We staff receptions and trade fairs, and build our own display equipment in a small workshop.
We need a small wheeled humanoid robot that greets visitors and passes them small things, driven without a cable by an operator in sight of it.

1. We will build five a year.
2. It has a humanoid upper body on a low wheeled base and stands 550 mm high. Its eyes light up and its head turns at least 50 degrees each way. Both arms rise from hanging to level, and the elbows bend by at least 80 degrees.
3. Each hand picks up and holds an item of 50 g, such as a badge or a pen, at least 280 mm from the shoulder with the arm level. The grip has a threefold margin against slipping.
4. It travels upright in a case with room for 520 mm of width and 430 mm of length. One person lifts it, so it should weigh 4.5 kg.
5. It drives at 0.25 to 0.4 m/s, turns on the spot inside a 900 mm circle, and crosses floor strips 3 mm high.
6. It runs for one hour on a charge at an average draw of 35 W. It must charge from our 12.6 V, 2 A lithium-ion chargers, which have 5.5 x 2.5 mm barrel plugs.
7. It works indoors on dry, smooth floors, at 10 to 35 °C.
8. Anyone standing beside it can stop all its drives with one push from above. Releasing the stop must not start anything. If the operator's commands cease, it stops within 1 s.
9. Our technicians change the battery, an arm or an arm's drive on site with hand tools, without cutting the body open.

# The design

## What the arms ask of everything else

The hardest case is an arm held level with its 50 g. I allow 0.30 kg for the upper arm, 0.24 kg for forearm and hand, and estimate their centres at 65 and 215 mm from the shoulder. The item sits at 320 mm. That makes (0.30 x 65 + 0.24 x 215 + 0.05 x 320) x 9.81 = 0.85 N m.

Both arms held out must not tip the robot. A loaded arm weighs 5.8 N, so its centre lies 0.85 / 5.8 = 147 mm ahead of the shoulder, or 161 mm ahead of the torso's middle. I put the front axle at 166 mm, so the arms cannot lift the rear wheels.

## Choices weighed

| Question | Taken | Alternative | Why it loses |
|---|---|---|---|
| Turning on the spot | Two driven front wheels, two omni wheels behind | 70 mm castors with 25 mm trail | Each sweeps a 120 mm circle. Only 51 mm is free on each side of the battery, and outside the walls a hand swung back passes less than 40 mm above the floor |
| | | Four driven wheels | Dragging the tyres sideways takes about 50 N x 0.6 x 0.119 m = 3.6 N m of the 3.9 available, and two more motors add 0.33 kg |
| Carrying the arm | Two ball bearings, with a coupling to the servo | Arm screwed to the servo's horn | The arm's middle is 96 mm from the horn: 5.8 N x 0.096 m = 0.56 N m of bending on the servo's output |
| Closing the hand | Gearmotor, crank and rod | Fingers on the gearmotor's shaft | Its rated 60 N mm is below the 85 that the grip needs |
| Structure | Metal frame inside a thin skin | Cemented ABS box alone | Each side needs a 108 x 89 mm window just where the shoulder's torque arrives |

## Base and frame

The 114 mm front wheels turn at 55 rpm: 0.358 m x 55 / 60 = 0.33 m/s. Each gearmotor is rated at 0.5 N m. A front wheel carrying 15 N needs 15 x 18.2 mm = 0.27 N m to climb a 3 mm strip. Clearance under the battery strap is 19 mm.

The pack is 11.1 V, 4.4 Ah, which suits the chargers. A diode that blocks a shorted or reversed plug costs some charge, so it fills to about nine tenths: 44 Wh against the 35 Wh needed. It lies just behind a door in the back.

A folded chassis and a folded shoulder bridge are joined by four aluminium angles. The torso's skin is cemented round them; only the rear panels unscrew.

## Shoulders that come out through the side

A 6805 bearing pair, 16 mm apart between centres, carries a hollow hub. The arm's middle overhangs the outer bearing by 49.5 mm, so the inner one takes 5.8 x 49.5 / 16 = 18 N and the outer 24 N. An Oldham coupling passes torque only and takes up misalignment between servo and hub.

The servo stalls at 3.2 N m at 7.4 V, so about 2.9 at our 6.8 V; I rate it at a third. The weaker servo used elsewhere stalls at 2.0, and a third of that would not hold the arm.

A 4 mm pin in the hub's flange meets a notch in the housing at 25 degrees back and 105 forward. A stalled servo loads it with 2.9 / 0.0186 = 156 N, or 12 MPa in shear. The housing's 3 mm lip behind it needs a test.

| Axis | Needs, N m | Rated / peak, N m |
|---|---|---|
| Shoulder | 0.85, about 1.05 while starting | 0.95 / 2.9 |
| Elbow | (0.24 x 90 + 0.05 x 195) x 9.81 = 0.31 | 0.65 / 2.0 |
| Neck | under 0.05, since the head rests on a washer | 0.65 / 2.0 |
| Front wheel | 0.27 on a strip | 0.5 / 1.6 |
| Hand crank | 0.047 at mid-stroke for the grip | 0.06 / 0.13 |

At the elbow, the horn drives the inner cheek and a small flanged bearing carries the outer one.

## A claw that holds three badges' weight

Three times 50 g is 1.5 N. Two rubber faces at a friction of 0.3 must press with 2.5 N, 34 mm from the knuckle: 85 N mm. The 10 mm crank and 18 mm finger lever give 60 / 10 x 18 = 108 N mm at mid-stroke, and about 130 when shut. The crank stays at least 35 degrees short of its dead centres. A wheel on the motor's rear shaft works the claw by hand.

## Leads through joints, and a stop that stays stopped

The arm's leads run through the hollow hub, with a slack loop between the bridge and the hub. The eyes' leads rise through the neck tube. At each elbow the hand's lead is tied on both sides of the joint.

A latching stop button behind the head opens the relays that feed every drive. The controller stays alive, and only a separate start button restores power. With all drives stalled the robot draws about 15 A, so the main fuse is 16 A.

## Materials and processes for five a year

No piece needs a mould.

| Pieces | Material | Process and what it asks |
|---|---|---|
| Chassis, bridge | Aluminium 5052-H32, 1.5 mm | Laser, folded, anodised; 1.5 mm inside radius |
| Uprights, top trims | Aluminium 6063-T6 angle | Sawn; uprights drilled |
| Body and head panels, arm cheeks, upper-arm backs, caps, stay doublers | ABS, 0.5 to 3 mm | Laser; tabs in notches with 0.2 mm play |
| Nose, upper nose plate, arm covers, hoods, guards | ABS, 0.5 to 3 mm | Laser, then bent hot over a form |
| Crown | Aluminium 5052-H32, 0.8 mm | Laser, rolled |
| Tray, ribs, neck mount, head floor, elbow cradles, forearm backs, hand pieces | PA12 | Powder printing; bosses and tie posts built in |
| Shoulder and wheel hubs, coupling cups | Aluminium 6061-T6 | Turned; shoulder hubs and cups also milled |
| Shoulder housings, neck tube, coupling crosses | Acetal | Turned and milled; both bearing seats in one chucking |
| Neck clip, thrust washer | Acetal, 2 mm | Laser |
| Pads; deck and waist plate; battens | Rigid PU foam; plywood; pine | Routed, laser-cut or sawn |
| Finger and jaw faces | Natural rubber, 2 mm | Laser |
| Knuckle pins | Stainless steel 303 | Turned ends on bright bar |
| Circuit boards | FR4 | Etched and assembled |

Servos, gearmotors, wheels, bearings, converter, battery, switches and plugs are bought.

## Build and repair

Motors and driver board go on the chassis, then uprights, base shell, wheels, tray and bridge. The torso's skin follows, then shoulder units, neck, arms and head. The back panels and battery close it.

An arm unscrews from its hub under a cap. The tie on its leads is cut, and they part at two plugs, one behind the elbow and one inside the upper arm. The shoulder unit then leaves through the side window, and the servo comes out inward by way of the rear cover. The elbow servo leaves with its cradle; the hand's motor leaves with the forearm's back. The battery needs two door screws.

## Check against the brief

| Target | Verdict |
|---|---|
| Five a year | Met: no moulds to pay for |
| 550 mm high | Met: 549.8 mm |
| Head 50, arm level, elbow 80 degrees | Met: 60, 100 and 90 |
| No cable, lit eyes | Radio board and eye LEDs are fitted; the operator's remote is still to be chosen, and its range tested |
| 50 g at 280 mm | Not yet shown: rated torque suffices at 320 mm with only a tenth in hand, on estimated masses and an estimated rating. A finished arm must be weighed, and held level until its servo's temperature settles |
| Threefold grip | To be tested: 108 N mm before friction, 85 needed at 34 mm from the knuckle. The fingertips have less margin: square to their curved face the force acts on a lever arm of 41.4 mm, which takes 2.5 x 41.4 = 104 |
| 520 x 430 mm | Met: 468 x 379 mm over hoods and switch lever |
| 4.5 kg | Missed: 1.7 + 1.84 + 0.6 + 0.48 + 0.24 = about 4.9 kg. The pads are rigid foam, which dents sooner than MDF but saves 0.4 dm³ x (0.75 - 0.10) kg/dm³ = 0.26 kg; would the buyer take 4.9 kg? |
| 0.25 to 0.4 m/s | Met: 0.33 m/s |
| 900 mm circle | Met: with the hands up, as the wheels' lock demands, it sweeps less than the 750 mm of arms swung back |
| 3 mm strips | To be tested for grip as the rear wheels climb |
| One hour at 35 W | Met: 44 / 35 = 1.26 h; the average draw is to be tested |
| Our chargers | To be tested with one of the buyer's: only chargers that start without sensing the pack will work, since the diode hides its voltage |
| Dry, 10 to 35 °C | To be tested at 35 °C; there are no seals or fan |
| Stop and restart | Met by the relay circuit |
| Lost commands | To be tested; the controller's timeout is 0.5 s |
| Repair with hand tools | Met for the battery; to be tested for an arm and its drives, since the arm comes off only if a technician can reach the plug inside the upper arm |

Of four weak spots I accept only the last two. There are no brakes, so the arms sink when power is cut. How hard a sinking hand lands on a visitor's fingers must be measured before release; if it can hurt, the shoulders and elbows need brakes or dampers. The front tyre passes a hanging hand with an estimated 5 mm to spare after sag and play. That gap can draw in a visitor's fingers, so the controller lets the wheels turn only while the servos report both elbows bent by at least 80 degrees and neither upper arm behind plumb. The shoulder is 381 mm up, the elbow 125 mm lower and the hand's underside at most 60 mm below that, which leaves 381 - 125 - 60 - 114 = 82 mm above the tyres; holding the arms up adds to the average draw. The wheels have no encoders, so the operator steers by eye. A cracked torso front or side is cemented in and cannot simply be unscrewed.

No robot is released before the wheels' lock has been tried with each arm down and works, a sinking hand has been shown not to hurt, it is weighed and the buyer has answered on weight.

design.py (build123d, millimetres) builds the pieces and their assembly, and ends with product, the parts list, where each made piece names the folder of its shop programs. Its other words: bodies: what moves as one, the first standing still; joins: how the copies of a body hold; joints: a tree, each at 0 in the pose drawn; flexible: thin and springy; stops: copies that meet at the end of a range; loops: pins that close a linkage; rolls: how it runs on the floor; cables: drawn only; order: each copy with the way it comes from, and how far; show: about six seconds of the product at work; along: threaded on before the wire is fixed; yearly: how many are made in a year; spec: the ratings, loads, sizes and flows of such a product; drives: what moves each axis; tools: tool points with their payload. Part 1 of 4:

FILE: design.py
"""Wheeled humanoid demonstrator. +x is the robot's left, -y its front."""

import math

from build123d import *


# Sheet stock and screw holes
PANEL, CHEEK, COVER, FACING = 2, 3, 1, 0.5  # ABS, thicknesses
METAL, METAL_R = 1.5, 1.5  # aluminium sheet and its inside bend radius
CLEAR, CLINCH, PILOT, EAR_PILOT, INSERT = 3.4, 4.2, 2.3, 2.7, 4  # M3 clearance, clinch nut, ST2.9, ST3.5, M3 insert
HEAD_ROOM = 7  # hole that passes an M3 head
TAB, TAB_PLAY = 16, 0.2  # flush tabs in notches locate the cemented sheets
TIE_POST, TIE_AT, TIE_W, TIE_SLOT = (7, 2, 15), 10, 2.5, (6, 5)  # post to which a lead is tied, the tie on it, and the slots that pass a tie through a sheet

# Base
BASE_W, BASE_LOW, WAIST_Z = 180, 22, 142
NOSE_Y, NOSE_SLOPE, NOSE_RUN, NOSE_R, CHIN_Y = -163, 48, 125, 6, -229
PLATE_W, BROW_RUN, PLATE_FROM, PLATE_TO = 156, 23, 33, 119  # white plates, measured down the slope
FRONT_Y, FRONT_D, FRONT_W = -166, 114, 27
REAR_Y, REAR_D, ROLLER_D, ROLLER_L, ROLLER_ROWS, AXLE_D, AXLE_L = 72, 70, 14, 27, (10.5, 22.5), 10, 20  # omni wheels on spacers
FLOOR_Z, FLOOR_FRONT, WALL_HIGH, WALL_LOW = 20, -215, 68, 44  # chassis
SIDE_SCREWS = [(-200, 36), (-50, 36), (25, 36)]
NOSE_TABS, INLETS_Y, INLET = (35, 90), (-172, -98), (62, 10)
BATTERY, BATTERY_Y, STRAP_W, PACK_PLUG, PACK_PLUG_AT = (70, 56, 38), 76, 16, (16, 25, 8), (58, 56)
SWITCH_X, FUSE_X, SOCKET_X, CONTROLS_Z, DOOR_Z, SEAM = -40, 0, 40, 100, 70, 0.4
SOCKET_D, SOCKET_FLATS, SOCKET_L, SOCKET_NUT, SOCKET_TAGS, SOCKET_TAG = 12, 11, 14, 4.3, (0, -4, 4), (2.2, 0.4, 4.5)  # M12 panel socket for a 5.5 x 2.5 barrel plug; tags of pin, sleeve and switch
WHEEL_HUB_GAP, WHEEL_HUB_D, WHEEL_HUB_L, WHEEL_FLANGE_D, WHEEL_FLANGE_T = 7, 16, 8, 30, 4.5  # short, so that the tyre clears the shut fingers of a hanging arm
WHEEL_PILOT_D, WHEEL_PILOT_L, WHEEL_BOLTS, WHEEL_WEB, SPOKES = 10, 3, 22, 4, 5

# Torso
TOP_Z, TOP_W, WAIST_W, TORSO_D, SIDE_LEAN = 424, 262, 218, 220, 4.2
TRIM, TRIM_T = 20, 1.5
SIDE_WINDOW = [(-94, 316), (14, 316), (14, 405), (-42, 405), (-42, 396), (-94, 396)]  # behind the hood it passes the shoulder housing
PEC = [(17, 389), (30, 399), (62, 403), (97, 400), (108, 390), (113, 372), (106, 349), (76, 333), (43, 329), (17, 334)]
PAD_T, AB_L, AB_W, AB_X, AB_Z, AB_PITCH, AB_TILT = 18, 96, 18, 61, 265, 47, 16
PEC_BLEND, AB_EDGE = 5, 1.5
CHEST_SEAMS_Z, PATCH_CORNER, SCORE = (341, 398), (21, 245), 0.3  # seams of the white facing are scored into one sheet
DECK = [(-136, -126), (-50, -126), (-50, -90), (-87, -44), (-87, -20), (-136, -20)]
DECK_T, RADIO_AT = 9, (-112, -73)
DECK_HOLE, DECK_HOLE_D, DECK_PILOT = (-68, -89), 17, 2  # the hole passes a five-way XH plug
WAIST_T, WAIST_HOLE, BATTEN, BATTEN_L = 4, (140, 164), 10, 268
UPRIGHT, UPRIGHT_T, UPRIGHT_L, UPRIGHT_Z, GAUGE = 15, 1.5, 392, 220, 8.5
UPRIGHT_ENDS, UPRIGHT_RIB, UPRIGHT_COVER, UPRIGHT_TRAY, UPRIGHT_BACK, UPRIGHT_DOOR = (162, 184), 35, 50, 66, (110, 140), 170  # holes from its middle
RIB_DEEP, RIB_RISE, RIB_FLANGE, RIB_FOOT = 18, 5, 7, (2.5, 8)
SIDE_TABS, TOP_TABS_Y, WAIST_TABS_X, PAD_LAND = (40, 240), (-70, 60), (-40, 40), 12
STOP_AT, STOP_HOLE, START_AT, START_HOLE = (-62, 78), 22.3, (-100, 78), 12.2  # on the top, where the floor takes the push; a finger on the start stays 39 outside the head's sweep
BRIDGE_LOW, GROMMET_AT, GROMMET_HOLE, GROMMET_BORE = 350, (-66, 372), 20, 15
BRIDGE_WINDOW, BRIDGE_WINDOW_AT, BRIDGE_TONGUE, BRIDGE_TIE_Z = (60, 26), (58, 396), 10, 346  # the arms' leads are tied to a tongue under each grommet
TRAY_STANDOFF, TRAY_RIM, TRAY_BOSS = 8, 4, 8

# Circuit boards: size, mounting holes and the places of their plugs
PCB, PCB_HOLE = 1.6, 3.2
BOARDS = {
    "Driver board": {"size": (96, 72), "holes": (88, 64), "supply": (-26, 30), "converter": (26, 30), "logic": (-41, 17), "stop": (-42, 1), "signals": (37, 6),
                     "left": (22, -30), "right": (-22, -30), "pack": (-10.5, -30), "charger": (10.5, -29)},
    "Control board": {"size": (84, 56), "holes": (76, 48), "supply": (26, -22), "wheels": (6, -22), "left eye": (-24, -22), "right eye": (-14, -22), "radio": (22, 22), "servos": (-14, 22)},
    "Servo board": {"size": (72, 60), "holes": (64, 52), "supply": (0, 24), "signals": (0, -24), "left hand": (-30, -10), "right hand": (30, -10),
                    "left elbow": (-24, 9), "left shoulder": (-12, 9), "neck": (0, 9), "right shoulder": (12, 9), "right elbow": (24, 9)},
    "Radio board": {"size": (42, 92), "holes": (34, 84), "signals": (2, -31)},
}
DRIVER_Y, STANDOFF = -24, 8
ON_TRAY = {"Control board": (-40, 28), "Servo board": (44, 28), "Converter": (20, -36)}
CLIP_H, CHEST_CLIP, HEAD_CLIP_H = 4.5, (54, 325), 52  # clips for the eyes' leads
CONVERTER, CONVERTER_HOLES = (60, 52), (53, 45)
POWER, WIRE, CORE, POLE = 2.6, 1.9, 1.2, 2.5  # wires of 1.5, 0.75 and 0.3 mm2; half a terminal's pitch

# Standard servo with a 25-tooth disc horn
SERVO_L, SERVO_W, SERVO_EARS, SERVO_EAR_T, SERVO_UP, SERVO_DOWN, SERVO_AX = 40.4, 20, 54.5, 2.5, 10, 26.7, 10.1
SERVO_MID = SERVO_AX - SERVO_L / 2
SERVO_HOLES = [(SERVO_MID + i * 49.5 / 2, j * 5) for i in (-1, 1) for j in (-1, 1)]
HORN_Z, HORN_D, HORN_T, HORN_BOLTS, HORN_SCREW_ROOM = 16.6, 20, 2.5, 14, 6.2
SERVO_NUTS = [(SERVO_MID + i * 50.2 / 2, j * 5) for i in (-1, 1) for j in (-1, 1)]  # outward in the ears' holes, to keep clinch nuts off the window's edge

# 37 mm spur gearmotor
MOTOR_D, MOTOR_GEARS, MOTOR_CAN, MOTOR_L, MOTOR_OFF, MOTOR_RING = 37, 24, 34.5, 54.8, 7, 31
MOTOR_SHAFT, MOTOR_FLAT, MOTOR_SHAFT_L, MOTOR_BOSS, MOTOR_BOSS_H = 6, 5.5, 21, 12, 6
MOTOR_HOLES = [(MOTOR_RING / 2 * math.cos(math.radians(a)), MOTOR_RING / 2 * math.sin(math.radians(a)) - MOTOR_OFF) for a in (30, 150, 210, 330)]

# TT gearmotor with a shaft at both sides
TT_W, TT_T, TT_SHAFT, TT_FLAT, TT_OUT, TT_PEG, TT_END = 22.5, 18.8, 5.4, 3.7, 9, -11, -50
TT_HOLES, TT_TAB = [(-20.5, -8.75), (-20.5, 8.75)], 8.2

# Head and neck
HEAD_Y, HEAD_Z, HEAD_D, CHIN_W, TEMPLE_W, TEMPLE_H, CROWN_R, CROWN_T = -17, 435, 126, 94, 130, 100, 158, 0.8
EYE_GAP, EYE_H, EYE_D, EYE_HOLE = 76, 77, 18, 10
HEAD_SCREWS, TONGUE, TONGUE_PLAY, HEAD_RIB = [(-25, 7), (25, 7)], (8, 3), 0.6, (2.5, 9)  # screws behind and tongues in front
HEAD_TABS = (25, 78)
HEAD_PLUG, HEAD_PLUG_Y, PLUG_FENCE = (12, 18, 8), -40, (1.5, 3)  # the eyes' plug lies across the floor between two fences
NECK_Y, NECK_HORN_Z, NECK_D, NECK_BORE, NECK_FLANGE_D, NECK_BOLTS, MOUNT_BOLTS, WASHER_T = -14, 379, 24.8, 18, 46, 35, 42, 2
NECK_BEARING, NECK_FLOAT, NECK_GROOVE_D, NECK_GROOVE_W, NECK_CLIP_D, NECK_CLIP_MOUTH = 12, 0.8, 22.4, 2.2, 34, 20.9
NECK_LEAD_HOLE, NECK_TURN = 9.5, 45  # the cross hole passes a two-way XH plug

# Oldham coupling of shoulders and neck, from the horn's face: a slotted cup on the horn, a cross with two tongues, and the slotted end of the tube
CUP_D, CUP_FLOOR, CUP_LIP, CUP_L, CUP_RECESS = 24.8, 2.5, 1.5, 8.5, 20.25
SLOT_W, SLOT_DEEP, SLOT_PLAY, CROSS_D, CROSS_WEB, CROSS_GAP = 8, 4, 0.05, 24.5, 3, 0.5

# Shoulder: two 6805 bearings, 25 x 37 x 7, and a DIN 471 circlip
BEARING_BORE, BEARING_OD, BEARING_W, BEARINGS_Z = 25, 37, 7, (40, 56)
HOUSING_D, HOUSING_L, HOUSING_FOOT, HOUSING_BOLTS, HOUSING_WINDOW, HOUSING_ARCH = 44, 79, 4, (41, 36), (3, 20, 38), (24, 11)
HOUSING_SEAT, HOUSING_FREE, HOUSING_WEB, HOUSING_CHAMFER, HOUSING_CORNER, HOUSING_ROOT = 36.92, 38, 34, 0.5, 4.5, 3
HOUSING_PEGS, PEG_D, PEG_L = [(13, -19), (13, 19)], 4, 2.5
GROOVE_D, GROOVE_W, CIRCLIP_T, HUB_FLOAT = 23.9, 1.3, 1.2, 0.15
HUB_D, HUB_SHANK_D, HUB_FLANGE_D, HUB_FLANGE_T, HUB_BOLTS = 24.98, 27.5, 48, 5, 33
TUBE_BORE, SPIGOT_D, SPIGOT_L, LEAD_HOLE, LEAD_HOLE_Z, LEAD_SLIT = 20.5, 24, 2, 8, 19, 3

# Shoulder stops: an ISO 8734 pin in the hub's flange swings in a notch of the housing's lip. Angles count forward from plumb
SHOULDER_RANGE, LIMIT_OVER = (-20, 100), 5  # the controller's limits, and how far beyond them the pin meets the notch's ends
LIMIT_PIN, LIMIT_PIN_L, LIMIT_PIN_OUT, LIMIT_PIN_SEAT, LIMIT_R, LIMIT_NOTCH = 4, 12, 2, 3.97, 20.5, 8

# Upper arm, about the shoulder's axis, hanging straight down
ARM_X, SHOULDER_Y, SHOULDER_Z, SHOULDER_POSE = 197, -14, 381, 17
UPPER_W, UPPER_FRONT, UPPER_REAR, UPPER_END, UPPER_L, ELBOW_Y = 48, -42, 34, -155, 125, -24
UPPER_COVER_Y, UPPER_COVER_TOP, UPPER_COVER_END, LAP = -43, -28, -159, 6
HOOD_ARC, HOOD_LEG, HOOD_TAIL, HOOD_IN, HOOD_CREST, HOOD_HEM, HOOD_DROOP = 70, 42, 12, -52, 33, 25, 7
CAP_R, CAP_LOW = 34, -26
STAY_Z, STAY_L, STAY_W, STAY_TILT, PLUG_AT, PLUG = -110, 68, 10, 24, 55, (10, 18, 8)
UPPER_LEADS_Z, CRADLE_POSTS, STAY_ROOT, SERVO_PLUG, SERVO_PLUG_AT = (-85, -106), (46, 58), 25, (10, 18, 8), (2, -100)
UPPER_LEAD_HOLE, UPPER_TABS_Z, ARM_TIE_Z, CRADLE_END, CRADLE_COLLAR, CRADLE_WALL, CRADLE_TIE_Z = 15, (-30, -66), -48, 19, 11, 2.5, -4.5

# Forearm and hand, about the elbow's axis
FORE_W, FORE_L, FORE_REAR, ELBOW_POSE = 58, 140, 40, 0
FORE_CHEEK = [(-16, 15), (58, 15), (FORE_REAR, -62), (FORE_REAR, -126), (28, -FORE_L), (-22, -FORE_L), (-22, -45), (-16, -35)]
FORE_COVER_Y, FORE_COVER_TOP, FORE_LAP, FORE_BACK = -24, -45, 10, (-63, -125)
GUARD_L, GUARD_TILT, GUARD_LAP = 54, 33, 12
CRANK_X, CRANK_Z, HAND_WHEEL_D, HAND_WHEEL_W, HAND_WHEEL_OUT = 10, -99, 48, 16, 37
CRANK_R, CRANK_OPEN, CRANK_SWING, CRANK_TOP, PIVOT_L = 10, 41, 98, 31.4, 6  # it stays about 40 deg short of both dead centres
LEVER_L, LEVER_TILT, LEVER_W, LEVER_T, STEM_D, BACK_BOSSES = 18, 25, 9, 8, 9.4, [(35, -68), (35, -119)]
FORE_LUGS_Z, FORE_LUG, FORE_TIE_AT = (-80, -107), 8, (-7, 35.3, -63)
MAGNET, POINTER_W, HALL, HALL_R = (8, 12, 3), 1, (1.5, 4, 3), 11.6  # ring on the crank, the rib to which its north pole is set, and the sensor beside it
PALM_W, PALM_D, PALM_END, PALM_WALL, PALM_SCREWS = 42, 46, -188, 2, [(-5, -134), (5, -134)]
KNUCKLE, KNUCKLE_PIN, FINGERS_W, THUMB_R, THUMB_T, THUMB_W, THUMB_TURN = (-6, -178), 4, 39, 36, 8, 20, 30
PIN_L, PIN_CHAMFER, PIN_GROOVE_Z, PIN_GROOVE_D, PIN_GROOVE_W, E_CLIP_T = 51, 0.3, PALM_D / 2 + 0.1, 3.2, 0.7, 0.6  # grooves for DIN 6799 3.2
FINGER_BACK, FINGER_FACE = [(12, -10), (3, -37), (-25, -53)], [(-28, -47), (-7, -30), (-2, -5)]
FINGER_GAP, FINGER_SWING = 3, 49.6
GRIP_T, GRIP_ARC, GRIP_TILT, GRIP_W, JAW_T, JAW_W = 2, 60, -50, 17, 3, 38  # rubber faces of the fingers, and the jaw under the thumb

sin, cos, tan = (lambda a, f=f: f(math.radians(a)) for f in (math.sin, math.cos, math.tan))
SIDES = {"left": 1, "right": -1}
UP, DOWN = (Align.CENTER, Align.CENTER, Align.MIN), (Align.CENTER, Align.CENTER, Align.MAX)
WALL_X = BASE_W / 2 - PANEL  # outer faces of chassis and bridge
FRAME_X, FRAME_Y = WALL_X - METAL, TORSO_D / 2 - PANEL  # outer corners of the uprights
BRIDGE_Z = TOP_Z - TRIM_T - PANEL
SIDE_L = (BRIDGE_Z - WAIST_Z - PANEL * sin(SIDE_LEAN)) / cos(SIDE_LEAN)
HEAD_LEAN = math.degrees(math.atan((TEMPLE_W - CHIN_W) / 2 / TEMPLE_H))
CROWN_Z = TEMPLE_H - math.sqrt(CROWN_R**2 - TEMPLE_W**2 / 4)  # centre of the crown's arc
HORN_OUT = HORN_Z - SERVO_EAR_T - METAL  # the shoulder's horn from the bridge's outer face
HUB_JOURNAL, HUB_L = BEARINGS_Z[1] + BEARING_W - HORN_OUT, ARM_X - UPPER_W / 2 - WALL_X - HORN_OUT
SHOULDER_LIMITS = (SHOULDER_RANGE[0] - LIMIT_OVER, SHOULDER_RANGE[1] + LIMIT_OVER)
HUB_TURN = 90 - sum(SHOULDER_LIMITS) / 2  # pin and cross hole lead the arm by this, and point straight ahead at mid-swing
LIMIT_X = LIMIT_R * sin(HUB_TURN + SHOULDER_LIMITS[0]) - LIMIT_PIN / 2  # the notch's ends, ahead of the axis
GROOVE_Z = BEARINGS_Z[0] - HORN_OUT - GROOVE_W - HUB_FLOAT
CROSS_Z, TUBE_END = CUP_L + CROSS_GAP + CROSS_WEB / 2, CUP_L + 2 * CROSS_GAP + CROSS_WEB
NECK_GROOVE_Z = BRIDGE_Z - METAL - NECK_BEARING - NECK_FLOAT - WASHER_T - NECK_HORN_Z
TRAY_Y = TRAY_STANDOFF + PANEL - FRAME_Y
NECK_SHANK, NECK_L = BRIDGE_Z + PANEL + WASHER_T - NECK_HORN_Z, HEAD_Z - NECK_HORN_Z
UPPER_MID, UPPER_R = (UPPER_FRONT + UPPER_REAR) / 2, (UPPER_REAR - UPPER_FRONT) / 2
ELBOW_SERVO_X, ELBOW_GAP = HORN_Z - FORE_W / 2 + CHEEK, (FORE_W - UPPER_W) / 2 - CHEEK
TT_Y = FORE_REAR - CHEEK
PALM_Y = TT_Y - CRANK_TOP - PIVOT_L - LEVER_T / 2
LEVER = (LEVER_L * cos(LEVER_TILT), LEVER_L * sin(LEVER_TILT))
ROD_TOP, ROD_END = (CRANK_X - CRANK_R * sin(CRANK_OPEN), CRANK_Z + CRANK_R * cos(CRANK_OPEN)), (KNUCKLE[0] + LEVER[0], KNUCKLE[1] + LEVER[1])
ROD_L = math.dist(ROD_TOP, ROD_END)
FOOT_SCREWS = [(j * (FRAME_Y - GAUGE), UPRIGHT_Z - z) for j in (-1, 1) for z in UPRIGHT_ENDS]
BRIDGE_SCREWS = [(j * (FRAME_Y - GAUGE), UPRIGHT_Z + z) for j in (-1, 1) for z in UPRIGHT_ENDS]
RIB_SCREWS = [(j * (FRAME_Y - GAUGE), UPRIGHT_Z + UPRIGHT_RIB) for j in (-1, 1)]
UPRIGHT_FACE = (UPRIGHT_COVER, UPRIGHT_TRAY, *UPRIGHT_BACK, UPRIGHT_DOOR)
BACK_SCREWS = [(i * (FRAME_X - GAUGE), UPRIGHT_Z - z) for i in (-1, 1) for z in UPRIGHT_BACK]
DOOR_SCREWS = [(i * (FRAME_X - GAUGE), UPRIGHT_Z - UPRIGHT_DOOR) for i in (-1, 1)]
COVER_SCREWS = [(i * (FRAME_X - GAUGE), UPRIGHT_Z + z) for i in (-1, 1) for z in (-UPRIGHT_COVER, UPRIGHT_COVER, UPRIGHT_DOOR)]
TRAY_SCREWS = [(i * (FRAME_X - GAUGE), k * UPRIGHT_TRAY) for i in (-1, 1) for k in (-1, 1)]
LEANING = {s: Pos(s * (WAIST_W - PANEL) / 2, 0, WAIST_Z + PANEL / 2 * sin(SIDE_LEAN)) * Rot(0, s * SIDE_LEAN, 0) for s in (1, -1)}  # of the torso's sides
CHEEKBONE = {s: Pos(s * CHIN_W / 2, 0, 0) * Rot(0, s * HEAD_LEAN, 0) * Pos(-s * PANEL / 2, 0, 0) for s in (1, -1)}  # of the head's sides
AB_PLACES = [Pos(s * AB_X, AB_Z - k * AB_PITCH) * Rot(0, 0, s * AB_TILT) for s in (1, -1) for k in range(3)]


def ring(d, count, start=0):
    """Points spaced evenly on a circle of diameter d."""
    return [(d / 2 * cos(start + 360 * k / count), d / 2 * sin(start + 360 * k / count)) for k in range(count)]


def corners(w, h, at=(0, 0)):
    return [(at[0] + i * w / 2, at[1] + j * h / 2) for i in (-1, 1) for j in (-1, 1)]


def pierce(points, d):
    """Round holes in the sketch at hand."""
    with Locations(*points):
        Circle(d / 2, mode=Mode.SUBTRACT)


def down_the_nose(run, lift=0):
    return NOSE_Y - run * cos(NOSE_SLOPE) - lift * sin(NOSE_SLOPE), WAIST_Z - run * sin(NOSE_SLOPE) + lift * cos(NOSE_SLOPE)


def folded(plane, outside, radius, t):
    """The section of a sheet t thick, folded one way along the corners of its outside; radius is the outer one."""
    points = [Vector(p) for p in outside]
    legs = [(b - a).normalized() for a, b in zip(points, points[1:])]
    hand = math.copysign(1, legs[0].cross(legs[1]).Z)
    inward = [Vector(-v.Y, v.X) * hand for v in legs]
    inside = [p + (m + n) * (t / (1 + m.dot(n))) for p, m, n in zip(points, [inward[0], *inward], [*inward, inward[-1]])]
    with BuildSketch(plane) as section:
        with BuildLine():
            FilletPolyline(*points, radius=radius)
            FilletPolyline(*inside, radius=radius - t)
            Line(points[0], inside[0])
            Line(points[-1], inside[-1])
        make_face()
    return section.sketch


def turned(*profile):
    """A half section (radius, z) for revolving about Z."""
    with BuildSketch(Plane.XZ) as section:
        Polygon(*profile, align=None)
    return section.sketch


def notch(places, t):
    """Notches in the edge of the part at hand, for the tabs of a sheet t thick. Each place lies in the middle of a tab; its x points out of the edge."""
    with Locations(*[place * Pos(t - TAB_PLAY / 2, 0, 0) for place in places]):
        Box(3 * t, 2 * TORSO_D, TAB + TAB_PLAY, mode=Mode.SUBTRACT)


def tie_post(place):
    """Adds a post along z, with a head that keeps the tie on."""
    width, t, length = TIE_POST
    with Locations(place * Pos(0, 0, -1)):
        Box(width, t, length + 1, align=UP)
    with Locations(place * Pos(0, 0, length)):
        Box(width + 2, t, 2, align=DOWN)


NOSE_TAB_PLACES = [Pos(0, *down_the_nose(run)) * Rot(NOSE_SLOPE, 0, 0) for run in NOSE_TABS]
NOSE = [(-FRAME_Y, WAIST_Z), (NOSE_Y, WAIST_Z), down_the_nose(NOSE_RUN), (CHIN_Y, BASE_LOW)]


# ---- Base

def make_chassis():
    with BuildPart() as chassis:
        extrude(folded(Plane.XZ, [(-WALL_X, WALL_HIGH), (-WALL_X, FLOOR_Z), (WALL_X, FLOOR_Z), (WALL_X, WALL_HIGH)], METAL_R + METAL, METAL), amount=-FLOOR_FRONT, both=True)
        with BuildSketch(Plane.YZ) as wall:
            rise = WALL_HIGH - WALL_LOW
            Polygon((FLOOR_FRONT, 0), (FRAME_Y, 0), (FRAME_Y, WALL_HIGH), (FRAME_Y - rise, WALL_HIGH), (FRAME_Y - 2 * rise, WALL_LOW), (2 * rise - FRAME_Y, WALL_LOW),
                    (rise - FRAME_Y, WALL_HIGH), (FLOOR_FRONT + rise, WALL_HIGH), (FLOOR_FRONT, WALL_LOW), align=None)
            fillet([v for v in wall.vertices() if v.Y > FLOOR_Z], 3)
            pierce(FOOT_SCREWS + [(FRONT_Y + x, FRONT_D / 2 + y) for x, y in MOTOR_HOLES], CLEAR)
            pierce(SIDE_SCREWS, CLINCH)
            pierce([(FRONT_Y, FRONT_D / 2)], MOTOR_BOSS + 0.3)
            pierce([(REAR_Y, REAR_D / 2)], 5.3)
        extrude(amount=BASE_W, both=True, mode=Mode.INTERSECT)
        with BuildSketch(Plane.XY.offset(FLOOR_Z)):
            with Locations(*corners(*BOARDS["Driver board"]["holes"], (0, DRIVER_Y))):
                Circle(CLINCH / 2)
            with Locations(*[(s * (BATTERY[0] / 2 + 1), BATTERY_Y) for s in (-1, 1)]):
                SlotOverall(STRAP_W + 5, 3, rotation=90)  # for the battery's strap
            with Locations(*[(0, y) for y in INLETS_Y]), GridLocations(INLET[1] + 5, 0, 10, 1):
                SlotOverall(*INLET, rotation=90)  # air inlets
        extrude(amount=METAL, mode=Mode.SUBTRACT)
    return chassis.part


def make_base_side():
    with BuildPart() as side:
        with BuildSketch(Plane.YZ) as outline:
            Polygon((FRAME_Y, BASE_LOW), (FRAME_Y, WAIST_Z), *NOSE[1:], align=None)
            fillet([v for v in outline.vertices() if v.X < 0 and v.Y > BASE_LOW + 1], NOSE_R)
            pierce(SIDE_SCREWS, CLEAR)
            pierce(FOOT_SCREWS, HEAD_ROOM)
            pierce([(FRONT_Y, FRONT_D / 2 - MOTOR_OFF)], MOTOR_D + 3)
            pierce([(REAR_Y, REAR_D / 2)], AXLE_D + 7)
        extrude(amount=PANEL / 2, both=True)
        with Locations(*NOSE_TAB_PLACES):
            Box(2 * PANEL, TAB + TAB_PLAY, 2 * PANEL, mode=Mode.SUBTRACT)
    return side.part


def make_nose():
    with BuildPart() as nose:
        extrude(folded(Plane.YZ, NOSE, NOSE_R, PANEL), amount=WALL_X, both=True)
        with Locations(*NOSE_TAB_PLACES):
            Box(BASE_W, TAB, PANEL, align=DOWN)
    return nose.part


def make_upper_nose_plate():
    with BuildPart() as plate:
        outside = [(-TORSO_D / 2 - 1, WAIST_Z + FACING), (NOSE_Y - FACING * tan(NOSE_SLOPE / 2), WAIST_Z + FACING), down_the_nose(BROW_RUN, FACING)]
        extrude(folded(Plane.YZ, outside, NOSE_R + FACING, FACING), amount=PLATE_W / 2, both=True)
    return plate.part


def make_lower_nose_plate():
    with BuildPart() as plate:
        Box(PLATE_W, PLATE_TO - PLATE_FROM, FACING, align=UP)
    return plate.part


def make_base_back():
    with BuildPart() as back:
        with BuildSketch(Plane.XZ):
            with Locations((0, DOOR_Z)):
                Rectangle(BASE_W, WAIST_Z - DOOR_Z - SEAM, align=(Align.CENTER, Align.MIN))
            pierce(BACK_SCREWS, CLEAR)
            pierce([(SWITCH_X, CONTROLS_Z)], 12.2)
            pierce([(FUSE_X, CONTROLS_Z)], 15.2)
            with BuildSketch(mode=Mode.SUBTRACT), Locations((SOCKET_X, CONTROLS_Z)):
                Circle(SOCKET_D / 2 + 0.1)
                Rectangle(2 * SOCKET_D, SOCKET_FLATS + 0.2, mode=Mode.INTERSECT)  # the flats keep the socket from turning
        extrude(amount=PANEL / 2, both=True)
    return back.part


def make_battery_door():
    with BuildPart() as door:
        with BuildSketch(Plane.XZ):
            with Locations((0, BASE_LOW)):
                Rectangle(BASE_W, DOOR_Z - BASE_LOW - SEAM, align=(Align.CENTER, Align.MIN))
            pierce(DOOR_SCREWS, CLEAR)
        extrude(amount=PANEL / 2, both=True)
    return door.part


def make_wheel_hub():
    r, flange, pilot, seat = WHEEL_HUB_D / 2, WHEEL_FLANGE_D / 2, WHEEL_PILOT_D / 2, WHEEL_HUB_L + WHEEL_FLANGE_T
    bore, end = (MOTOR_SHAFT + 0.02) / 2, seat + WHEEL_PILOT_L
    with BuildPart() as hub:
        revolve(turned((bore + 0.4, 0), (r - 0.5, 0), (r, 0.5), (r, WHEEL_HUB_L), (flange - 0.5, WHEEL_HUB_L), (flange, WHEEL_HUB_L + 0.5), (flange, seat),
                       (pilot, seat), (pilot, end - 0.5), (pilot - 0.5, end), (bore, end), (bore, 0.4)), Axis.Z)
        with Locations(*ring(WHEEL_BOLTS, SPOKES, 90)):
            Cylinder(1.5, end, align=UP, mode=Mode.SUBTRACT)  # M3
        with Locations(Location((0, 0, WHEEL_HUB_L / 2), (-90, 0, 0))):
            Cylinder(2, r, align=UP, mode=Mode.SUBTRACT)  # M4 set screw on the shaft's flat
    return hub.part


# ---- Frame

def make_upright():
    with BuildPart() as upright:
        with BuildSketch():
            Rectangle(UPRIGHT, UPRIGHT_T, align=Align.MIN)
            Rectangle(UPRIGHT_T, UPRIGHT, align=Align.MIN)
        extrude(amount=UPRIGHT_L / 2, both=True)
        for plane, heights in ((Plane.YZ, (UPRIGHT_RIB, *UPRIGHT_ENDS)), (Plane.XZ, UPRIGHT_FACE)):
            with BuildSketch(plane):
                with Locations(*[(GAUGE, k * z) for k in (-1, 1) for z in heights]):
                    Circle(CLINCH / 2)
            extrude(amount=UPRIGHT_T, both=True, mode=Mode.SUBTRACT)
    return upright.part


def make_bridge():
    tip = BRIDGE_LOW - BRIDGE_TONGUE
    with BuildPart() as bridge:
        extrude(folded(Plane.XZ, [(-WALL_X, tip), (-WALL_X, BRIDGE_Z), (WALL_X, BRIDGE_Z), (WALL_X, tip)], METAL_R + METAL, METAL), amount=FRAME_Y, both=True)
        with BuildSketch(Plane.YZ) as wall:
            Polygon((-FRAME_Y, TOP_Z), (-FRAME_Y, BRIDGE_LOW + 22), (22 - FRAME_Y, BRIDGE_LOW), (30, BRIDGE_LOW), (60, BRIDGE_LOW + 22), (FRAME_Y, BRIDGE_LOW + 22), (FRAME_Y, TOP_Z), align=None)
            fillet([v for v in wall.vertices() if v.Y < BRIDGE_Z], 3)
            with Locations((GROMMET_AT[0], tip)):
                Rectangle(TIE_POST[0], BRIDGE_TONGUE + 1, align=(Align.CENTER, Align.MIN))
                RectangleRounded(TIE_POST[0] + 4, 3, 1, align=(Align.CENTER, Align.MIN))  # keeps the tie on
            pierce(BRIDGE_SCREWS, CLEAR)
            pierce([(SHOULDER_Y - x, SHOULDER_Z + y) for x, y in corners(*HOUSING_BOLTS) + SERVO_NUTS], CLINCH)
            pierce([(SHOULDER_Y - x, SHOULDER_Z + y) for x, y in HOUSING_PEGS], PEG_D + 0.2)
            pierce([GROMMET_AT], GROMMET_HOLE)
            with Locations(BRIDGE_WINDOW_AT):
                RectangleRounded(*BRIDGE_WINDOW, 6, mode=Mode.SUBTRACT)
            with Locations((SHOULDER_Y - SERVO_MID, SHOULDER_Z)):
                RectangleRounded(SERVO_L + 0.6, SERVO_W + 0.6, 0.8, mode=Mode.SUBTRACT)
        extrude(amount=BASE_W, both=True, mode=Mode.INTERSECT)
        with BuildSketch(Plane.XY.offset(BRIDGE_Z)):
            with Locations((0, NECK_Y)):
                Circle(NECK_D / 2 + 1)
            with Locations(*corners(MOUNT_BOLTS, MOUNT_BOLTS, (0, NECK_Y))):
                Circle(CLEAR / 2)
            with Locations((0, -73)):
                RectangleRounded(158, 54, 6)
            with Locations((22, 60)):
                RectangleRounded(104, 76, 6)
            with Locations((-53, NECK_Y), (53, NECK_Y)):
                RectangleRounded(40, 44, 6)
            with Locations(STOP_AT):
                Circle(STOP_HOLE / 2)
        extrude(amount=-METAL, mode=Mode.SUBTRACT)
    return bridge.part


def make_side_rib():  # carries a squeeze on the torso's side to both uprights
    (y, z), (foot_t, foot_w), half = RIB_SCREWS[1], RIB_FOOT, FRAME_Y - BATTEN
    inner = LEANING[1] * Pos(-PANEL / 2, 0, 0)
    edge = inner.position.X + (z + RIB_RISE - inner.position.Z) * tan(SIDE_LEAN)
    with BuildPart() as rib:
        with BuildSketch(Plane.XY.offset(z + RIB_RISE)):
            outline = [(edge + 1, half), (edge - BATTEN - 1, half), (edge - BATTEN - 1, y + foot_w / 2), (FRAME_X, y + foot_w / 2), (FRAME_X, y - foot_w), (edge - RIB_DEEP, y - 3 * foot_w)]
            Polygon(*outline, *[(a, -b) for a, b in outline[::-1]], align=None)
        extrude(amount=PANEL)
        with Locations((edge, 0, z + RIB_RISE)):
            Box(3, 2 * half, RIB_FLANGE, align=UP)
        split(bisect_by=Plane(origin=inner.position, z_dir=(cos(SIDE_LEAN), 0, -sin(SIDE_LEAN))), keep=Keep.BOTTOM)
        with Locations(*[Location((FRAME_X, *p), (0, 90, 0)) for p in RIB_SCREWS]):
            Box(2 * RIB_RISE + 1, foot_w, foot_t, align=UP)
            Cylinder(CLEAR / 2, foot_t, align=UP, mode=Mode.SUBTRACT)
    return rib.part


def make_tray():
    holes = {name: CONVERTER_HOLES if name == "Converter" else BOARDS[name]["holes"] for name in ON_TRAY}
    bosses = [p for name, at in ON_TRAY.items() for p in corners(*holes[name], at)]
    with BuildPart() as tray:
        with BuildSketch():
            RectangleRounded(2 * (FRAME_X - GAUGE + TRAY_RIM), 2 * (UPRIGHT_TRAY + TRAY_RIM), 3)
            pierce(TRAY_SCREWS, CLEAR)
            for name, at in ON_TRAY.items():
                with Locations(at):
                    RectangleRounded(holes[name][0] - 12, holes[name][1] - 10, 5, mode=Mode.SUBTRACT)
            with Locations((-44, -33)):
                RectangleRounded(56, 54, 5, mode=Mode.SUBTRACT)
            with Locations((64, -33)):
                RectangleRounded(18, 50, 5, mode=Mode.SUBTRACT)
        extrude(amount=-PANEL)
        with Locations(*bosses):
            Cylinder(3.5, TRAY_BOSS, align=UP)
            Cylinder(PILOT / 2, 2 * TRAY_BOSS, mode=Mode.SUBTRACT)
            Cylinder(PILOT / 2, PANEL, align=DOWN, mode=Mode.SUBTRACT)
    return tray.part


def bare_board(name):
    with BuildPart() as board:
        with BuildSketch():
            Rectangle(*BOARDS[name]["size"])
            pierce(corners(*BOARDS[name]["holes"]), PCB_HOLE)
        extrude(amount=PCB)
    return board.part


def make_driver_board():
    return bare_board("Driver board")


def make_control_board():
    return bare_board("Control board")


def make_servo_board():
    return bare_board("Servo board")


def make_radio_board():
    return bare_board("Radio board")


# ---- Torso shell

TORSO_OUTLINE = [(-WAIST_W / 2, WAIST_Z), (WAIST_W / 2, WAIST_Z), (TOP_W / 2, TOP_Z), (-TOP_W / 2, TOP_Z)]


def torso_sheet(t):
    with BuildPart() as sheet:
        with BuildSketch(Plane.XZ) as outline:
            Polygon(*TORSO_OUTLINE, align=None)
            fillet(outline.vertices(), 1.5)
        extrude(amount=t / 2, both=True)
    return sheet.part


def pectoral_outlines(grow):
    """Both pads' outlines on the chest, made larger or smaller."""
    with BuildSketch(Plane.XZ) as outlines:
        add(pectoral_outline())
        offset(amount=grow, kind=Kind.INTERSECTION)
        mirror(about=Plane.YZ)
    return outlines.sketch


def make_torso_front():
    with BuildPart() as front:
        add(torso_sheet(PANEL))
        notch([LEANING[s] * Pos(0, 0, z) * Rot(0, 0, 90 - 90 * s) for s in LEANING for z in SIDE_TABS], PANEL)
        notch([Location((x, 0, WAIST_Z + WAIST_T / 2), (0, 90, 0)) for x in WAIST_TABS_X], WAIST_T)
        extrude(pectoral_outlines(-PAD_LAND), amount=PANEL, both=True, mode=Mode.SUBTRACT)  # lightens it behind the pads
    return front.part


CHEST_SEAMS = [*(((-TOP_W / 2, z), (TOP_W / 2, z)) for z in CHEST_SEAMS_Z), ((PATCH_CORNER[0], WAIST_Z - 1), PATCH_CORNER), (PATCH_CORNER, (TOP_W / 2, PATCH_CORNER[1]))]


def make_chest_facing():  # its openings locate the pads
    with BuildPart() as facing:
        add(torso_sheet(FACING))
        with BuildSketch(Plane.XZ.offset(FACING / 2)):
            for (x, z), (u, w) in CHEST_SEAMS:
                with Locations(((x + u) / 2, (z + w) / 2)):
                    Rectangle(u - x + SCORE, w - z + SCORE)
        extrude(amount=-SCORE, mode=Mode.SUBTRACT)
        extrude(pectoral_outlines(TAB_PLAY), amount=FACING, both=True, mode=Mode.SUBTRACT)
        with BuildSketch(Plane.XZ):
            with Locations(*AB_PLACES):
                Rectangle(AB_L + 2 * TAB_PLAY, AB_W + 2 * TAB_PLAY)
        extrude(amount=FACING, both=True, mode=Mode.SUBTRACT)
    return facing.part


def make_rear_cover():
    with BuildPart() as cover:
        add(torso_sheet(PANEL))
        with BuildSketch(Plane.XZ):
            with Locations(*COVER_SCREWS):
                Circle(CLEAR / 2)
            with Locations((0, 380)), GridLocations(10, 0, 13, 1):
                SlotOverall(50, 5, rotation=90)  # air outlet
        extrude(amount=PANEL, both=True, mode=Mode.SUBTRACT)
    return cover.part


def make_torso_side():
    up = lambda z: (z - WAIST_Z) / cos(SIDE_LEAN)
    with BuildPart() as side:
        with BuildSketch(Plane.YZ):
            Rectangle(2 * FRAME_Y, SIDE_L, align=(Align.CENTER, Align.MIN))
            with Locations(*[(-FRAME_Y, z) for z in SIDE_TABS]):
                Rectangle(2 * PANEL, TAB)
            with Locations(*[(y, SIDE_L) for y in TOP_TABS_Y]):
                Rectangle(TAB, 2 * PANEL - TAB_PLAY)
        extrude(amount=PANEL / 2, both=True)
        with BuildSketch(Plane.YZ) as window:
            Polygon(*[(y, up(z)) for y, z in SIDE_WINDOW], align=None)
            fillet(window.vertices(), 4)
        extrude(amount=PANEL, both=True, mode=Mode.SUBTRACT)
    return side.part


def make_torso_top():
    with BuildPart() as top:
        with BuildSketch():
            Rectangle(TOP_W - 2 * TRIM_T, 2 * FRAME_Y)
            pierce([(0, NECK_Y)], NECK_D + 2)
            pierce(corners(MOUNT_BOLTS, MOUNT_BOLTS, (0, NECK_Y)), CLEAR)
            pierce([DECK_HOLE], DECK_HOLE_D)
            pierce([STOP_AT], STOP_HOLE)
            pierce([START_AT], START_HOLE)
            with Locations(*[(s * (TOP_W / 2 - TRIM_T), y) for s in (-1, 1) for y in TOP_TABS_Y]):
                Rectangle(2 * PANEL + 2 * TAB_PLAY, TAB + TAB_PLAY, mode=Mode.SUBTRACT)  # for the sides' tabs, under the trims
        extrude(amount=PANEL)
    return top.part


def make_waist_plate():
    with BuildPart() as plate:
        with BuildSketch():
            Rectangle(WAIST_W - 2 * PANEL, 2 * FRAME_Y)
            with Locations(*corners(2 * FRAME_X - UPRIGHT, 2 * FRAME_Y)):
                Rectangle(UPRIGHT + 7, 2 * UPRIGHT + 1, mode=Mode.SUBTRACT)  # passes the uprights with their nuts
            with Locations(*[(x, -FRAME_Y) for x in WAIST_TABS_X]):
                Rectangle(TAB, 2 * PANEL)
            RectangleRounded(*WAIST_HOLE, 12, mode=Mode.SUBTRACT)  # the harness rises here, and a hand reaches the driver board
        extrude(amount=WAIST_T)
    return plate.part


def make_batten():
    with BuildPart() as batten:
        Box(BATTEN, BATTEN, BATTEN_L, align=UP)
    return batten.part


def make_trim():
    with BuildPart() as trim:
        with BuildSketch(Plane.XZ):
            Rectangle(TRIM, TRIM_T, align=Align.MIN)
            Rectangle(TRIM_T, TRIM, align=Align.MIN)
        extrude(amount=FRAME_Y, both=True)
    return trim.part


def pectoral_outline():
    with BuildSketch() as outline:
        with BuildLine():
            Polyline(PEC[-1], *PEC[:2])
            ThreePointArc(*PEC[1:4])
            ThreePointArc(*PEC[3:6])
            ThreePointArc(PEC[5], (111, 359), PEC[6])
            ThreePointArc(*PEC[6:9])
            Line(*PEC[8:])
        make_face()
        fillet(outline.vertices(), PEC_BLEND)
    return outline.sketch


def make_pectoral_pad():
    with BuildPart() as pad:
        extrude(pectoral_outline(), amount=PAD_T)
    return pad.part


def make_abdominal_pad():
    with BuildPart() as pad:
        Box(AB_L, AB_W, PAD_T, align=UP)
        fillet(pad.edges().filter_by(Axis.X), AB_EDGE)
    return pad.part


def make_deck():
    with BuildPart() as deck:
        with BuildSketch() as outline:
            Polygon(*DECK, align=None)
            fillet(outline.vertices(), 3)
            pierce([DECK_HOLE], DECK_HOLE_D)
            pierce(corners(*BOARDS["Radio board"]["holes"], RADIO_AT), DECK_PILOT)
        extrude(amount=DECK_T)
    return deck.part


# ---- Neck and head

TUBE_WAY = Pos(0, 0, LEAD_HOLE_Z)  # x points out of the cross hole of hub or neck tube


def make_coupling_cup():
    r, recess, bore = CUP_D / 2, CUP_RECESS / 2, TUBE_BORE / 2
    with BuildPart() as cup:
        revolve(turned((0, 0), (recess, 0), (recess, -CUP_LIP), (r - 0.5, -CUP_LIP), (r, 0.5 - CUP_LIP), (r, CUP_L - 0.3), (r - 0.3, CUP_L), (bore, CUP_L), (bore, CUP_FLOOR), (0, CUP_FLOOR)), Axis.Z)
        with Locations(*ring(HORN_BOLTS, 4)):
            Cylinder(CLEAR / 2, CUP_FLOOR, align=UP, mode=Mode.SUBTRACT)
        Cylinder(HORN_SCREW_ROOM / 2, CUP_FLOOR, align=UP, mode=Mode.SUBTRACT)  # passes the horn's centre screw
        with Locations((0, 0, CUP_L)):
            Box(2 * CUP_D, SLOT_W, SLOT_DEEP, align=DOWN, mode=Mode.SUBTRACT)
    return cup.part


def make_coupling_cross():
    tongue, height = SLOT_W - SLOT_PLAY, CROSS_WEB / 2 + SLOT_DEEP
    with BuildPart() as cross:
        Box(CROSS_D, tongue, height, align=DOWN)
        Box(tongue, CROSS_D, height, align=UP)
        chamfer(cross.edges().filter_by(Axis.X).group_by(Axis.Z)[0] + cross.edges().filter_by(Axis.Y).group_by(Axis.Z)[-1], 0.3)
        Box(CROSS_D, CROSS_D, CROSS_WEB)
        Cylinder(CROSS_D / 2, 2 * height, mode=Mode.INTERSECT)
    return cross.part


def driven_tube(outside, bore, groove, lead_hole, slit=0):
    """A tube whose end is slotted for the cross. outside: its profile from that end to the flange's face; groove: diameter, place and width.
    Leads whose plugs don't pass the cross hole are laid in through a slit."""
    r, length, (groove_d, groove_z, groove_w) = outside[0][0], outside[-1][1], groove
    end, spigot = length + SPIGOT_L, SPIGOT_D / 2
    with BuildPart() as tube:
        revolve(turned((bore / 2, TUBE_END), (r - 0.5, TUBE_END), *outside, (spigot, length), (spigot, end - 0.5), (spigot - 0.5, end), (bore / 2, end)), Axis.Z)
        with BuildSketch(Plane.XY.offset(groove_z)):
            Circle(r + 1)
            Circle(groove_d / 2, mode=Mode.SUBTRACT)
        extrude(amount=groove_w, mode=Mode.SUBTRACT)
        with Locations((0, 0, TUBE_END)):
            Box(SLOT_W, 2 * CUP_D, SLOT_DEEP, align=UP, mode=Mode.SUBTRACT)
            if slit:
                Box(CUP_D, slit, LEAD_HOLE_Z - TUBE_END, align=(Align.MIN, Align.CENTER, Align.MIN), mode=Mode.SUBTRACT)
        with Locations(TUBE_WAY * Rot(0, 90, 0)):
            Cylinder(lead_hole / 2, CUP_D, align=UP, mode=Mode.SUBTRACT)
    return tube.part


NECK_OUTSIDE = [(NECK_D / 2, TUBE_END + 0.5), (NECK_D / 2, NECK_SHANK), (NECK_FLANGE_D / 2 - 0.5, NECK_SHANK), (NECK_FLANGE_D / 2, NECK_SHANK + 0.5), (NECK_FLANGE_D / 2, NECK_L)]
HUB_OUTSIDE = [(HUB_D / 2, TUBE_END + 0.5), (HUB_D / 2, HUB_JOURNAL), (HUB_SHANK_D / 2, HUB_JOURNAL), (HUB_SHANK_D / 2, HUB_L - HUB_FLANGE_T),
               (HUB_FLANGE_D / 2 - 0.5, HUB_L - HUB_FLANGE_T), (HUB_FLANGE_D / 2, HUB_L - HUB_FLANGE_T + 0.5), (HUB_FLANGE_D / 2, HUB_L)]
NECK_GROOVE, HUB_GROOVE = (NECK_GROOVE_D, NECK_GROOVE_Z, NECK_GROOVE_W), (GROOVE_D, GROOVE_Z, GROOVE_W)
NECK_HOLES, HUB_HOLES, CHEEK_HOLES = ring(NECK_BOLTS, 3, 90 - NECK_TURN), ring(HUB_BOLTS, 4, 45), ring(HUB_BOLTS, 4, 45 - HUB_TURN)


def make_neck_tube():
    with BuildPart() as tube:
        add(driven_tube(NECK_OUTSIDE, NECK_BORE, NECK_GROOVE, NECK_LEAD_HOLE))
        with Locations(*NECK_HOLES):
            Cylinder(PILOT / 2, NECK_L, align=UP, mode=Mode.SUBTRACT)
    return tube.part


def make_neck_clip():  # keeps the head on when it is lifted
    with BuildPart() as clip:
        with BuildSketch() as outline:
            Circle(NECK_CLIP_D / 2)
            pierce([(0, 0)], NECK_GROOVE_D + 0.2)
            Rectangle(NECK_CLIP_D, NECK_CLIP_MOUTH, align=(Align.MAX, Align.CENTER), mode=Mode.SUBTRACT)
            with Locations((-8, 0)):
                Rectangle(NECK_CLIP_D, NECK_CLIP_D, align=(Align.MAX, Align.CENTER), mode=Mode.SUBTRACT)
            chamfer(outline.vertices().group_by(Axis.X)[0].sort_by(lambda v: abs(v.Y))[:2], 0.8)
        extrude(amount=WASHER_T)
    return clip.part


def make_thrust_washer():
    with BuildPart() as washer:
        with BuildSketch():
            Circle(NECK_FLANGE_D / 2)
            pierce([(0, 0)], NECK_D + 0.4)
        extrude(amount=WASHER_T)
    return washer.part


def make_neck_mount():  # in the servo's frame
    top = BRIDGE_Z - METAL - NECK_HORN_Z + HORN_Z
    with BuildPart() as mount:
        with BuildSketch(Plane.XY.offset(top)):
            RectangleRounded(MOUNT_BOLTS + 9, MOUNT_BOLTS + 9, 4)
            with Locations((-20, 0)):
                RectangleRounded(39, 19, 2)
        extrude(amount=-2.5)
        with Locations((0, 0, top)):
            Cylinder(NECK_D / 2 + 3, NECK_BEARING, align=DOWN)  # plain bearing of the neck tube
            with Locations(*corners(MOUNT_BOLTS, MOUNT_BOLTS)):
                Cylinder(4, 8, align=DOWN)
                Cylinder(PILOT / 2, 8, align=DOWN, mode=Mode.SUBTRACT)
        with BuildSketch(Plane.XY.offset(SERVO_EAR_T)):
            with Locations((16.2, 0)):
                RectangleRounded(9.6, 18, 2)  # posts for the servo's ears
            with Locations((-34.9, 0)):
                RectangleRounded(8, 18, 2)
        extrude(amount=top - SERVO_EAR_T)
        with Locations(*[(x, y, SERVO_EAR_T) for x, y in SERVO_HOLES]):
            Cylinder(EAR_PILOT / 2, 9, align=UP, mode=Mode.SUBTRACT)
        r, low = NECK_D / 2 + 0.2, top - NECK_BEARING
        revolve(turned((0, 12.5), (r + 1, 12.5), (r + 1, low), (r, low), (r, top - 0.8), (r + 0.8, top), (0, top)), Axis.Z, mode=Mode.SUBTRACT)
        with Locations((0, 0, low)):
            Box(NECK_CLIP_D + 1, NECK_CLIP_D + 1, 2 * WASHER_T, align=DOWN, mode=Mode.SUBTRACT)  # the clip slides in here
    return mount.part

def make_head_floor():
    rear, front, (rib_t, rib_h), neck = HEAD_D / 2 - PANEL, PANEL + 0.8 - HEAD_D / 2, HEAD_RIB, NECK_Y - HEAD_Y
    with BuildPart() as floor:
        with BuildSketch():
            with Locations((0, (front + rear - 0.4) / 2)):
                RectangleRounded(CHIN_W - 2 * PANEL - 0.6, rear - 0.4 - front, 1)
            pierce([(0, neck)], SPIGOT_D + 0.3)
            pierce([(x, y + neck) for x, y in ring(NECK_BOLTS, 3, 90)], CLEAR)
        extrude(amount=PANEL)
        for x, z in HEAD_SCREWS:
            with Locations((x, rear - 5, 0)):
                Box(8, 10, z + 4, align=UP)  # boss for the shell's screw
            with Locations((x, front + 2, 0)):
                Box(8, 4, z + 4, align=UP)  # guide behind the face
        chamfer(floor.edges().filter_by(Axis.X).group_by(Axis.Z)[-1], 1)
        with BuildSketch():
            with GridLocations(2 * HEAD_SCREWS[1][0], 0, 2, 1):
                Rectangle(rib_t, 2 * rear - 6)
            with Locations((0, neck)), GridLocations(0, NECK_FLANGE_D + 2, 1, 2):
                Rectangle(2 * HEAD_SCREWS[1][0], rib_t)
        extrude(amount=rib_h)
        with Locations((0, HEAD_PLUG_Y, PANEL)), GridLocations(0, HEAD_PLUG[0] + PLUG_FENCE[0] + 0.6, 1, 2):
            Box(HEAD_PLUG[1], *PLUG_FENCE, align=UP)
        for x, z in HEAD_SCREWS:
            with Locations(Location((x, rear, z), (90, 0, 0))):
                Cylinder(PILOT / 2, 10, align=UP, mode=Mode.SUBTRACT)
            with Locations(Location((x, front, z), (90, 0, 0))):
                Box(*TONGUE, 2.4, align=UP)
        chamfer(floor.faces().group_by(Axis.Y)[0].edges(), 0.4)
    return floor.part


def head_sheet(t, holes, d, over=0):
    with BuildPart() as sheet:
        with BuildSketch(Plane.XZ):
            with BuildLine():
                Polyline((-TEMPLE_W / 2, TEMPLE_H + over), (-CHIN_W / 2, 0), (CHIN_W / 2, 0), (TEMPLE_W / 2, TEMPLE_H + over))
                RadiusArc((-TEMPLE_W / 2, TEMPLE_H + over), (TEMPLE_W / 2, TEMPLE_H + over), CROWN_R)
            make_face()
            pierce(holes, d)
        extrude(amount=t / 2, both=True)
    return sheet.part


EYES = [(-EYE_GAP / 2, EYE_H), (EYE_GAP / 2, EYE_H)]


HEAD_NOTCHES = [CHEEKBONE[s] * Pos(0, 0, z) * Rot(0, 0, 90 - 90 * s) for s in CHEEKBONE for z in HEAD_TABS]


def make_head_front():
    with BuildPart() as front:
        add(head_sheet(PANEL, EYES, EYE_HOLE + 0.2))
        notch(HEAD_NOTCHES, PANEL)
        with BuildSketch(Plane.XZ):
            with Locations(*HEAD_SCREWS):
                Rectangle(*(size + TONGUE_PLAY for size in TONGUE))  # for the floor's tongues
        extrude(amount=PANEL, both=True, mode=Mode.SUBTRACT)
    return front.part


def make_face_plate():
    return head_sheet(COVER, EYES, EYE_HOLE + 0.2, CROWN_T)


def make_head_back():
    with BuildPart() as back:
        add(head_sheet(PANEL, HEAD_SCREWS, CLEAR))
        notch(HEAD_NOTCHES, PANEL)
    return back.part


def make_head_side():
    with BuildPart() as side:
        Box(PANEL, HEAD_D - 2 * PANEL, TEMPLE_H / cos(HEAD_LEAN), align=UP)
        with Locations(*[(0, 0, z) for z in HEAD_TABS]):
            Box(PANEL, HEAD_D, TAB)
    return side.part


CROWN_ARC = math.degrees(math.asin(TEMPLE_W / 2 / CROWN_R))


def make_crown():
    with BuildPart() as crown:
        with BuildSketch(Plane.XZ):
            Circle(CROWN_R + CROWN_T)
            Circle(CROWN_R, mode=Mode.SUBTRACT)
            Polygon((0, 0), (2 * CROWN_R * tan(CROWN_ARC), 2 * CROWN_R), (-2 * CROWN_R * tan(CROWN_ARC), 2 * CROWN_R), align=None, mode=Mode.INTERSECT)
        extrude(amount=HEAD_D / 2, both=True)
    return crown.part


# ---- Shoulder and upper arm

def make_shoulder_housing():
    seat, free, web, outer = (d / 2 for d in (HOUSING_SEAT, HOUSING_FREE, HOUSING_WEB, HOUSING_D))
    (first, second), (back, low, high), edge = BEARINGS_Z, HOUSING_WINDOW, HOUSING_CHAMFER
    with BuildPart() as housing:
        with BuildSketch():
            RectangleRounded(*(size + 2 * HOUSING_CORNER for size in HOUSING_BOLTS), HOUSING_CORNER)
            pierce(corners(*HOUSING_BOLTS), CLEAR)
        extrude(amount=HOUSING_FOOT)
        with Locations(*HOUSING_PEGS):
            Cylinder(PEG_D / 2, PEG_L, align=DOWN)  # these locate it on the bridge
        chamfer(housing.edges().group_by(Axis.Z)[0], edge)
        Cylinder(outer, HOUSING_L, align=UP)
        chamfer(housing.edges().group_by(Axis.Z)[-1], edge)
        revolve(turned((0, 0), (free, 0), (free, first - 1), (seat, first), (seat, first + BEARING_W), (web, first + BEARING_W), (web, second), (seat, second),
                       (seat, second + BEARING_W), (free, second + BEARING_W + 1), (free, HOUSING_L - edge), (free + edge, HOUSING_L), (0, HOUSING_L)), Axis.Z, mode=Mode.SUBTRACT)
        with BuildSketch(Plane.YZ):
            RectangleRounded(HOUSING_ARCH[0], 2 * HOUSING_ARCH[1], HOUSING_ROOT)  # straddles the servo
        extrude(amount=HOUSING_D, both=True, mode=Mode.SUBTRACT)
        with BuildSketch(Plane.XZ):
            with Locations((back, low)):
                RectangleRounded(HOUSING_D, high - low, HOUSING_ROOT, align=Align.MIN)  # the leads swing here
            with Locations((LIMIT_X, HOUSING_L - LIMIT_NOTCH)):
                RectangleRounded(HOUSING_D, 2 * LIMIT_NOTCH, HOUSING_ROOT, align=Align.MIN)  # the stop pin swings here
        extrude(amount=HOUSING_D, both=True, mode=Mode.SUBTRACT)
    return housing.part


def make_shoulder_hub():
    with BuildPart() as hub:
        add(driven_tube(HUB_OUTSIDE, TUBE_BORE, HUB_GROOVE, LEAD_HOLE, LEAD_SLIT))
        with Locations(*HUB_HOLES):
            Cylinder(1.5, HUB_L, align=UP, mode=Mode.SUBTRACT)  # M3
        with Locations((LIMIT_R, 0)):
            Cylinder(LIMIT_PIN_SEAT / 2, HUB_L, align=UP, mode=Mode.SUBTRACT)
    return hub.part


def under_hood(x):
    """The height of the hood's axis, x outward of the arm's middle."""
    return round((HOOD_IN - x) * tan(HOOD_DROOP) + 0.1, 2)


def upper_cheek(top):
    with BuildSketch(Plane.YZ) as outline:
        with BuildLine():
            Polyline((UPPER_FRONT, top), (UPPER_FRONT, UPPER_END), (ELBOW_Y + 18, UPPER_END), (UPPER_REAR, 3 - UPPER_L), (UPPER_REAR, top))
            CenterArc((UPPER_MID, top), UPPER_R, 0, 180)
        make_face()
        pierce([(ELBOW_Y, z - UPPER_L) for z in CRADLE_POSTS], CLEAR)
        with Locations(*[(UPPER_REAR, z) for z in UPPER_TABS_Z]):
            Rectangle(2 * PANEL, TAB + TAB_PLAY, mode=Mode.SUBTRACT)
    return outline.sketch


def make_upper_inner_cheek():
    with BuildPart() as cheek:
        extrude(upper_cheek(under_hood(CHEEK - UPPER_W / 2)), amount=CHEEK / 2, both=True)
        with BuildSketch(Plane.YZ):
            Circle(SPIGOT_D / 2 + 0.1)
            with Locations(*CHEEK_HOLES):
                Circle(CLEAR / 2)
            with Locations((-LIMIT_R * sin(HUB_TURN), -LIMIT_R * cos(HUB_TURN))):
                Circle(LIMIT_PIN / 2 + 0.1)  # the stop pin clocks the arm on its hub
            with Locations((ELBOW_Y, UPPER_END)):
                SlotCenterToCenter(2 * (3 - UPPER_END - UPPER_L), HORN_D + 2, rotation=90)  # the elbow's horn slides in here
        extrude(amount=CHEEK, both=True, mode=Mode.SUBTRACT)
    return cheek.part


def make_upper_outer_cheek():
    with BuildPart() as cheek:
        extrude(upper_cheek(under_hood(UPPER_W / 2)), amount=CHEEK / 2, both=True)
        with BuildSketch(Plane.YZ):
            with Locations(Location((UPPER_REAR, STAY_Z, 0), (0, 0, STAY_TILT)) * Pos(STAY_L / 2 - 5, 0)):
                RectangleRounded(STAY_L + 10, STAY_W, 2)  # stay for the hand's plug
        extrude(amount=CHEEK / 2, both=True)
        with BuildSketch(Plane.YZ):
            Circle(INSERT / 2)
            with Locations(*CHEEK_HOLES):
                Circle(HEAD_ROOM / 2)  # the driver reaches the hub's screws here
            with Locations((ELBOW_Y, -UPPER_L)):
                Circle(1.55)
        extrude(amount=CHEEK, both=True, mode=Mode.SUBTRACT)
    return cheek.part


def make_upper_back():
    with BuildPart() as back:
        with BuildSketch(Plane.XZ):
            with Locations((0, -10)):
                Rectangle(UPPER_W - 2 * CHEEK, UPPER_L - 15, align=(Align.CENTER, Align.MAX))
            with Locations(*[(0, z) for z in UPPER_TABS_Z]):
                Rectangle(UPPER_W, TAB)
            pierce([(0, z) for z in UPPER_LEADS_Z], UPPER_LEAD_HOLE)  # these pass the leads with their plugs
            with Locations((0, ARM_TIE_Z)), GridLocations(TIE_POST[0] + TIE_SLOT[0], 0, 2, 1):
                Rectangle(*TIE_SLOT, mode=Mode.SUBTRACT)  # the shoulder's leads are tied to the web between these
            with Locations((UPPER_W / 2 - CHEEK, STAY_Z + 6)):
                Rectangle(2 * CHEEK + 0.2, 2 * STAY_W, align=(Align.CENTER, Align.MAX), mode=Mode.SUBTRACT)  # passes the stay's doubler
        extrude(amount=PANEL / 2, both=True)
    return back.part


def make_stay_doubler():
    with BuildPart() as doubler:
        with BuildSketch(Plane.YZ):
            with Locations(((STAY_L - STAY_ROOT) / 2, 0)):
                RectangleRounded(STAY_L + STAY_ROOT, STAY_W, 2)
        extrude(amount=CHEEK / 2, both=True)
    return doubler.part


def half_round_cover(r, lap, length):
    with BuildPart() as cover:
        with BuildSketch():
            for radius, mode in ((r, Mode.ADD), (r - COVER, Mode.SUBTRACT)):
                Circle(radius, mode=mode)
                Rectangle(2 * radius, 2 * r, align=(Align.CENTER, Align.MIN), mode=mode)
            with Locations((0, lap)):
                Rectangle(3 * r, 3 * r, align=(Align.CENTER, Align.MIN), mode=Mode.SUBTRACT)
        extrude(amount=-length)
    return cover.part


def make_upper_cover():
    return half_round_cover(UPPER_W / 2 - CHEEK, LAP, UPPER_COVER_TOP - UPPER_COVER_END)
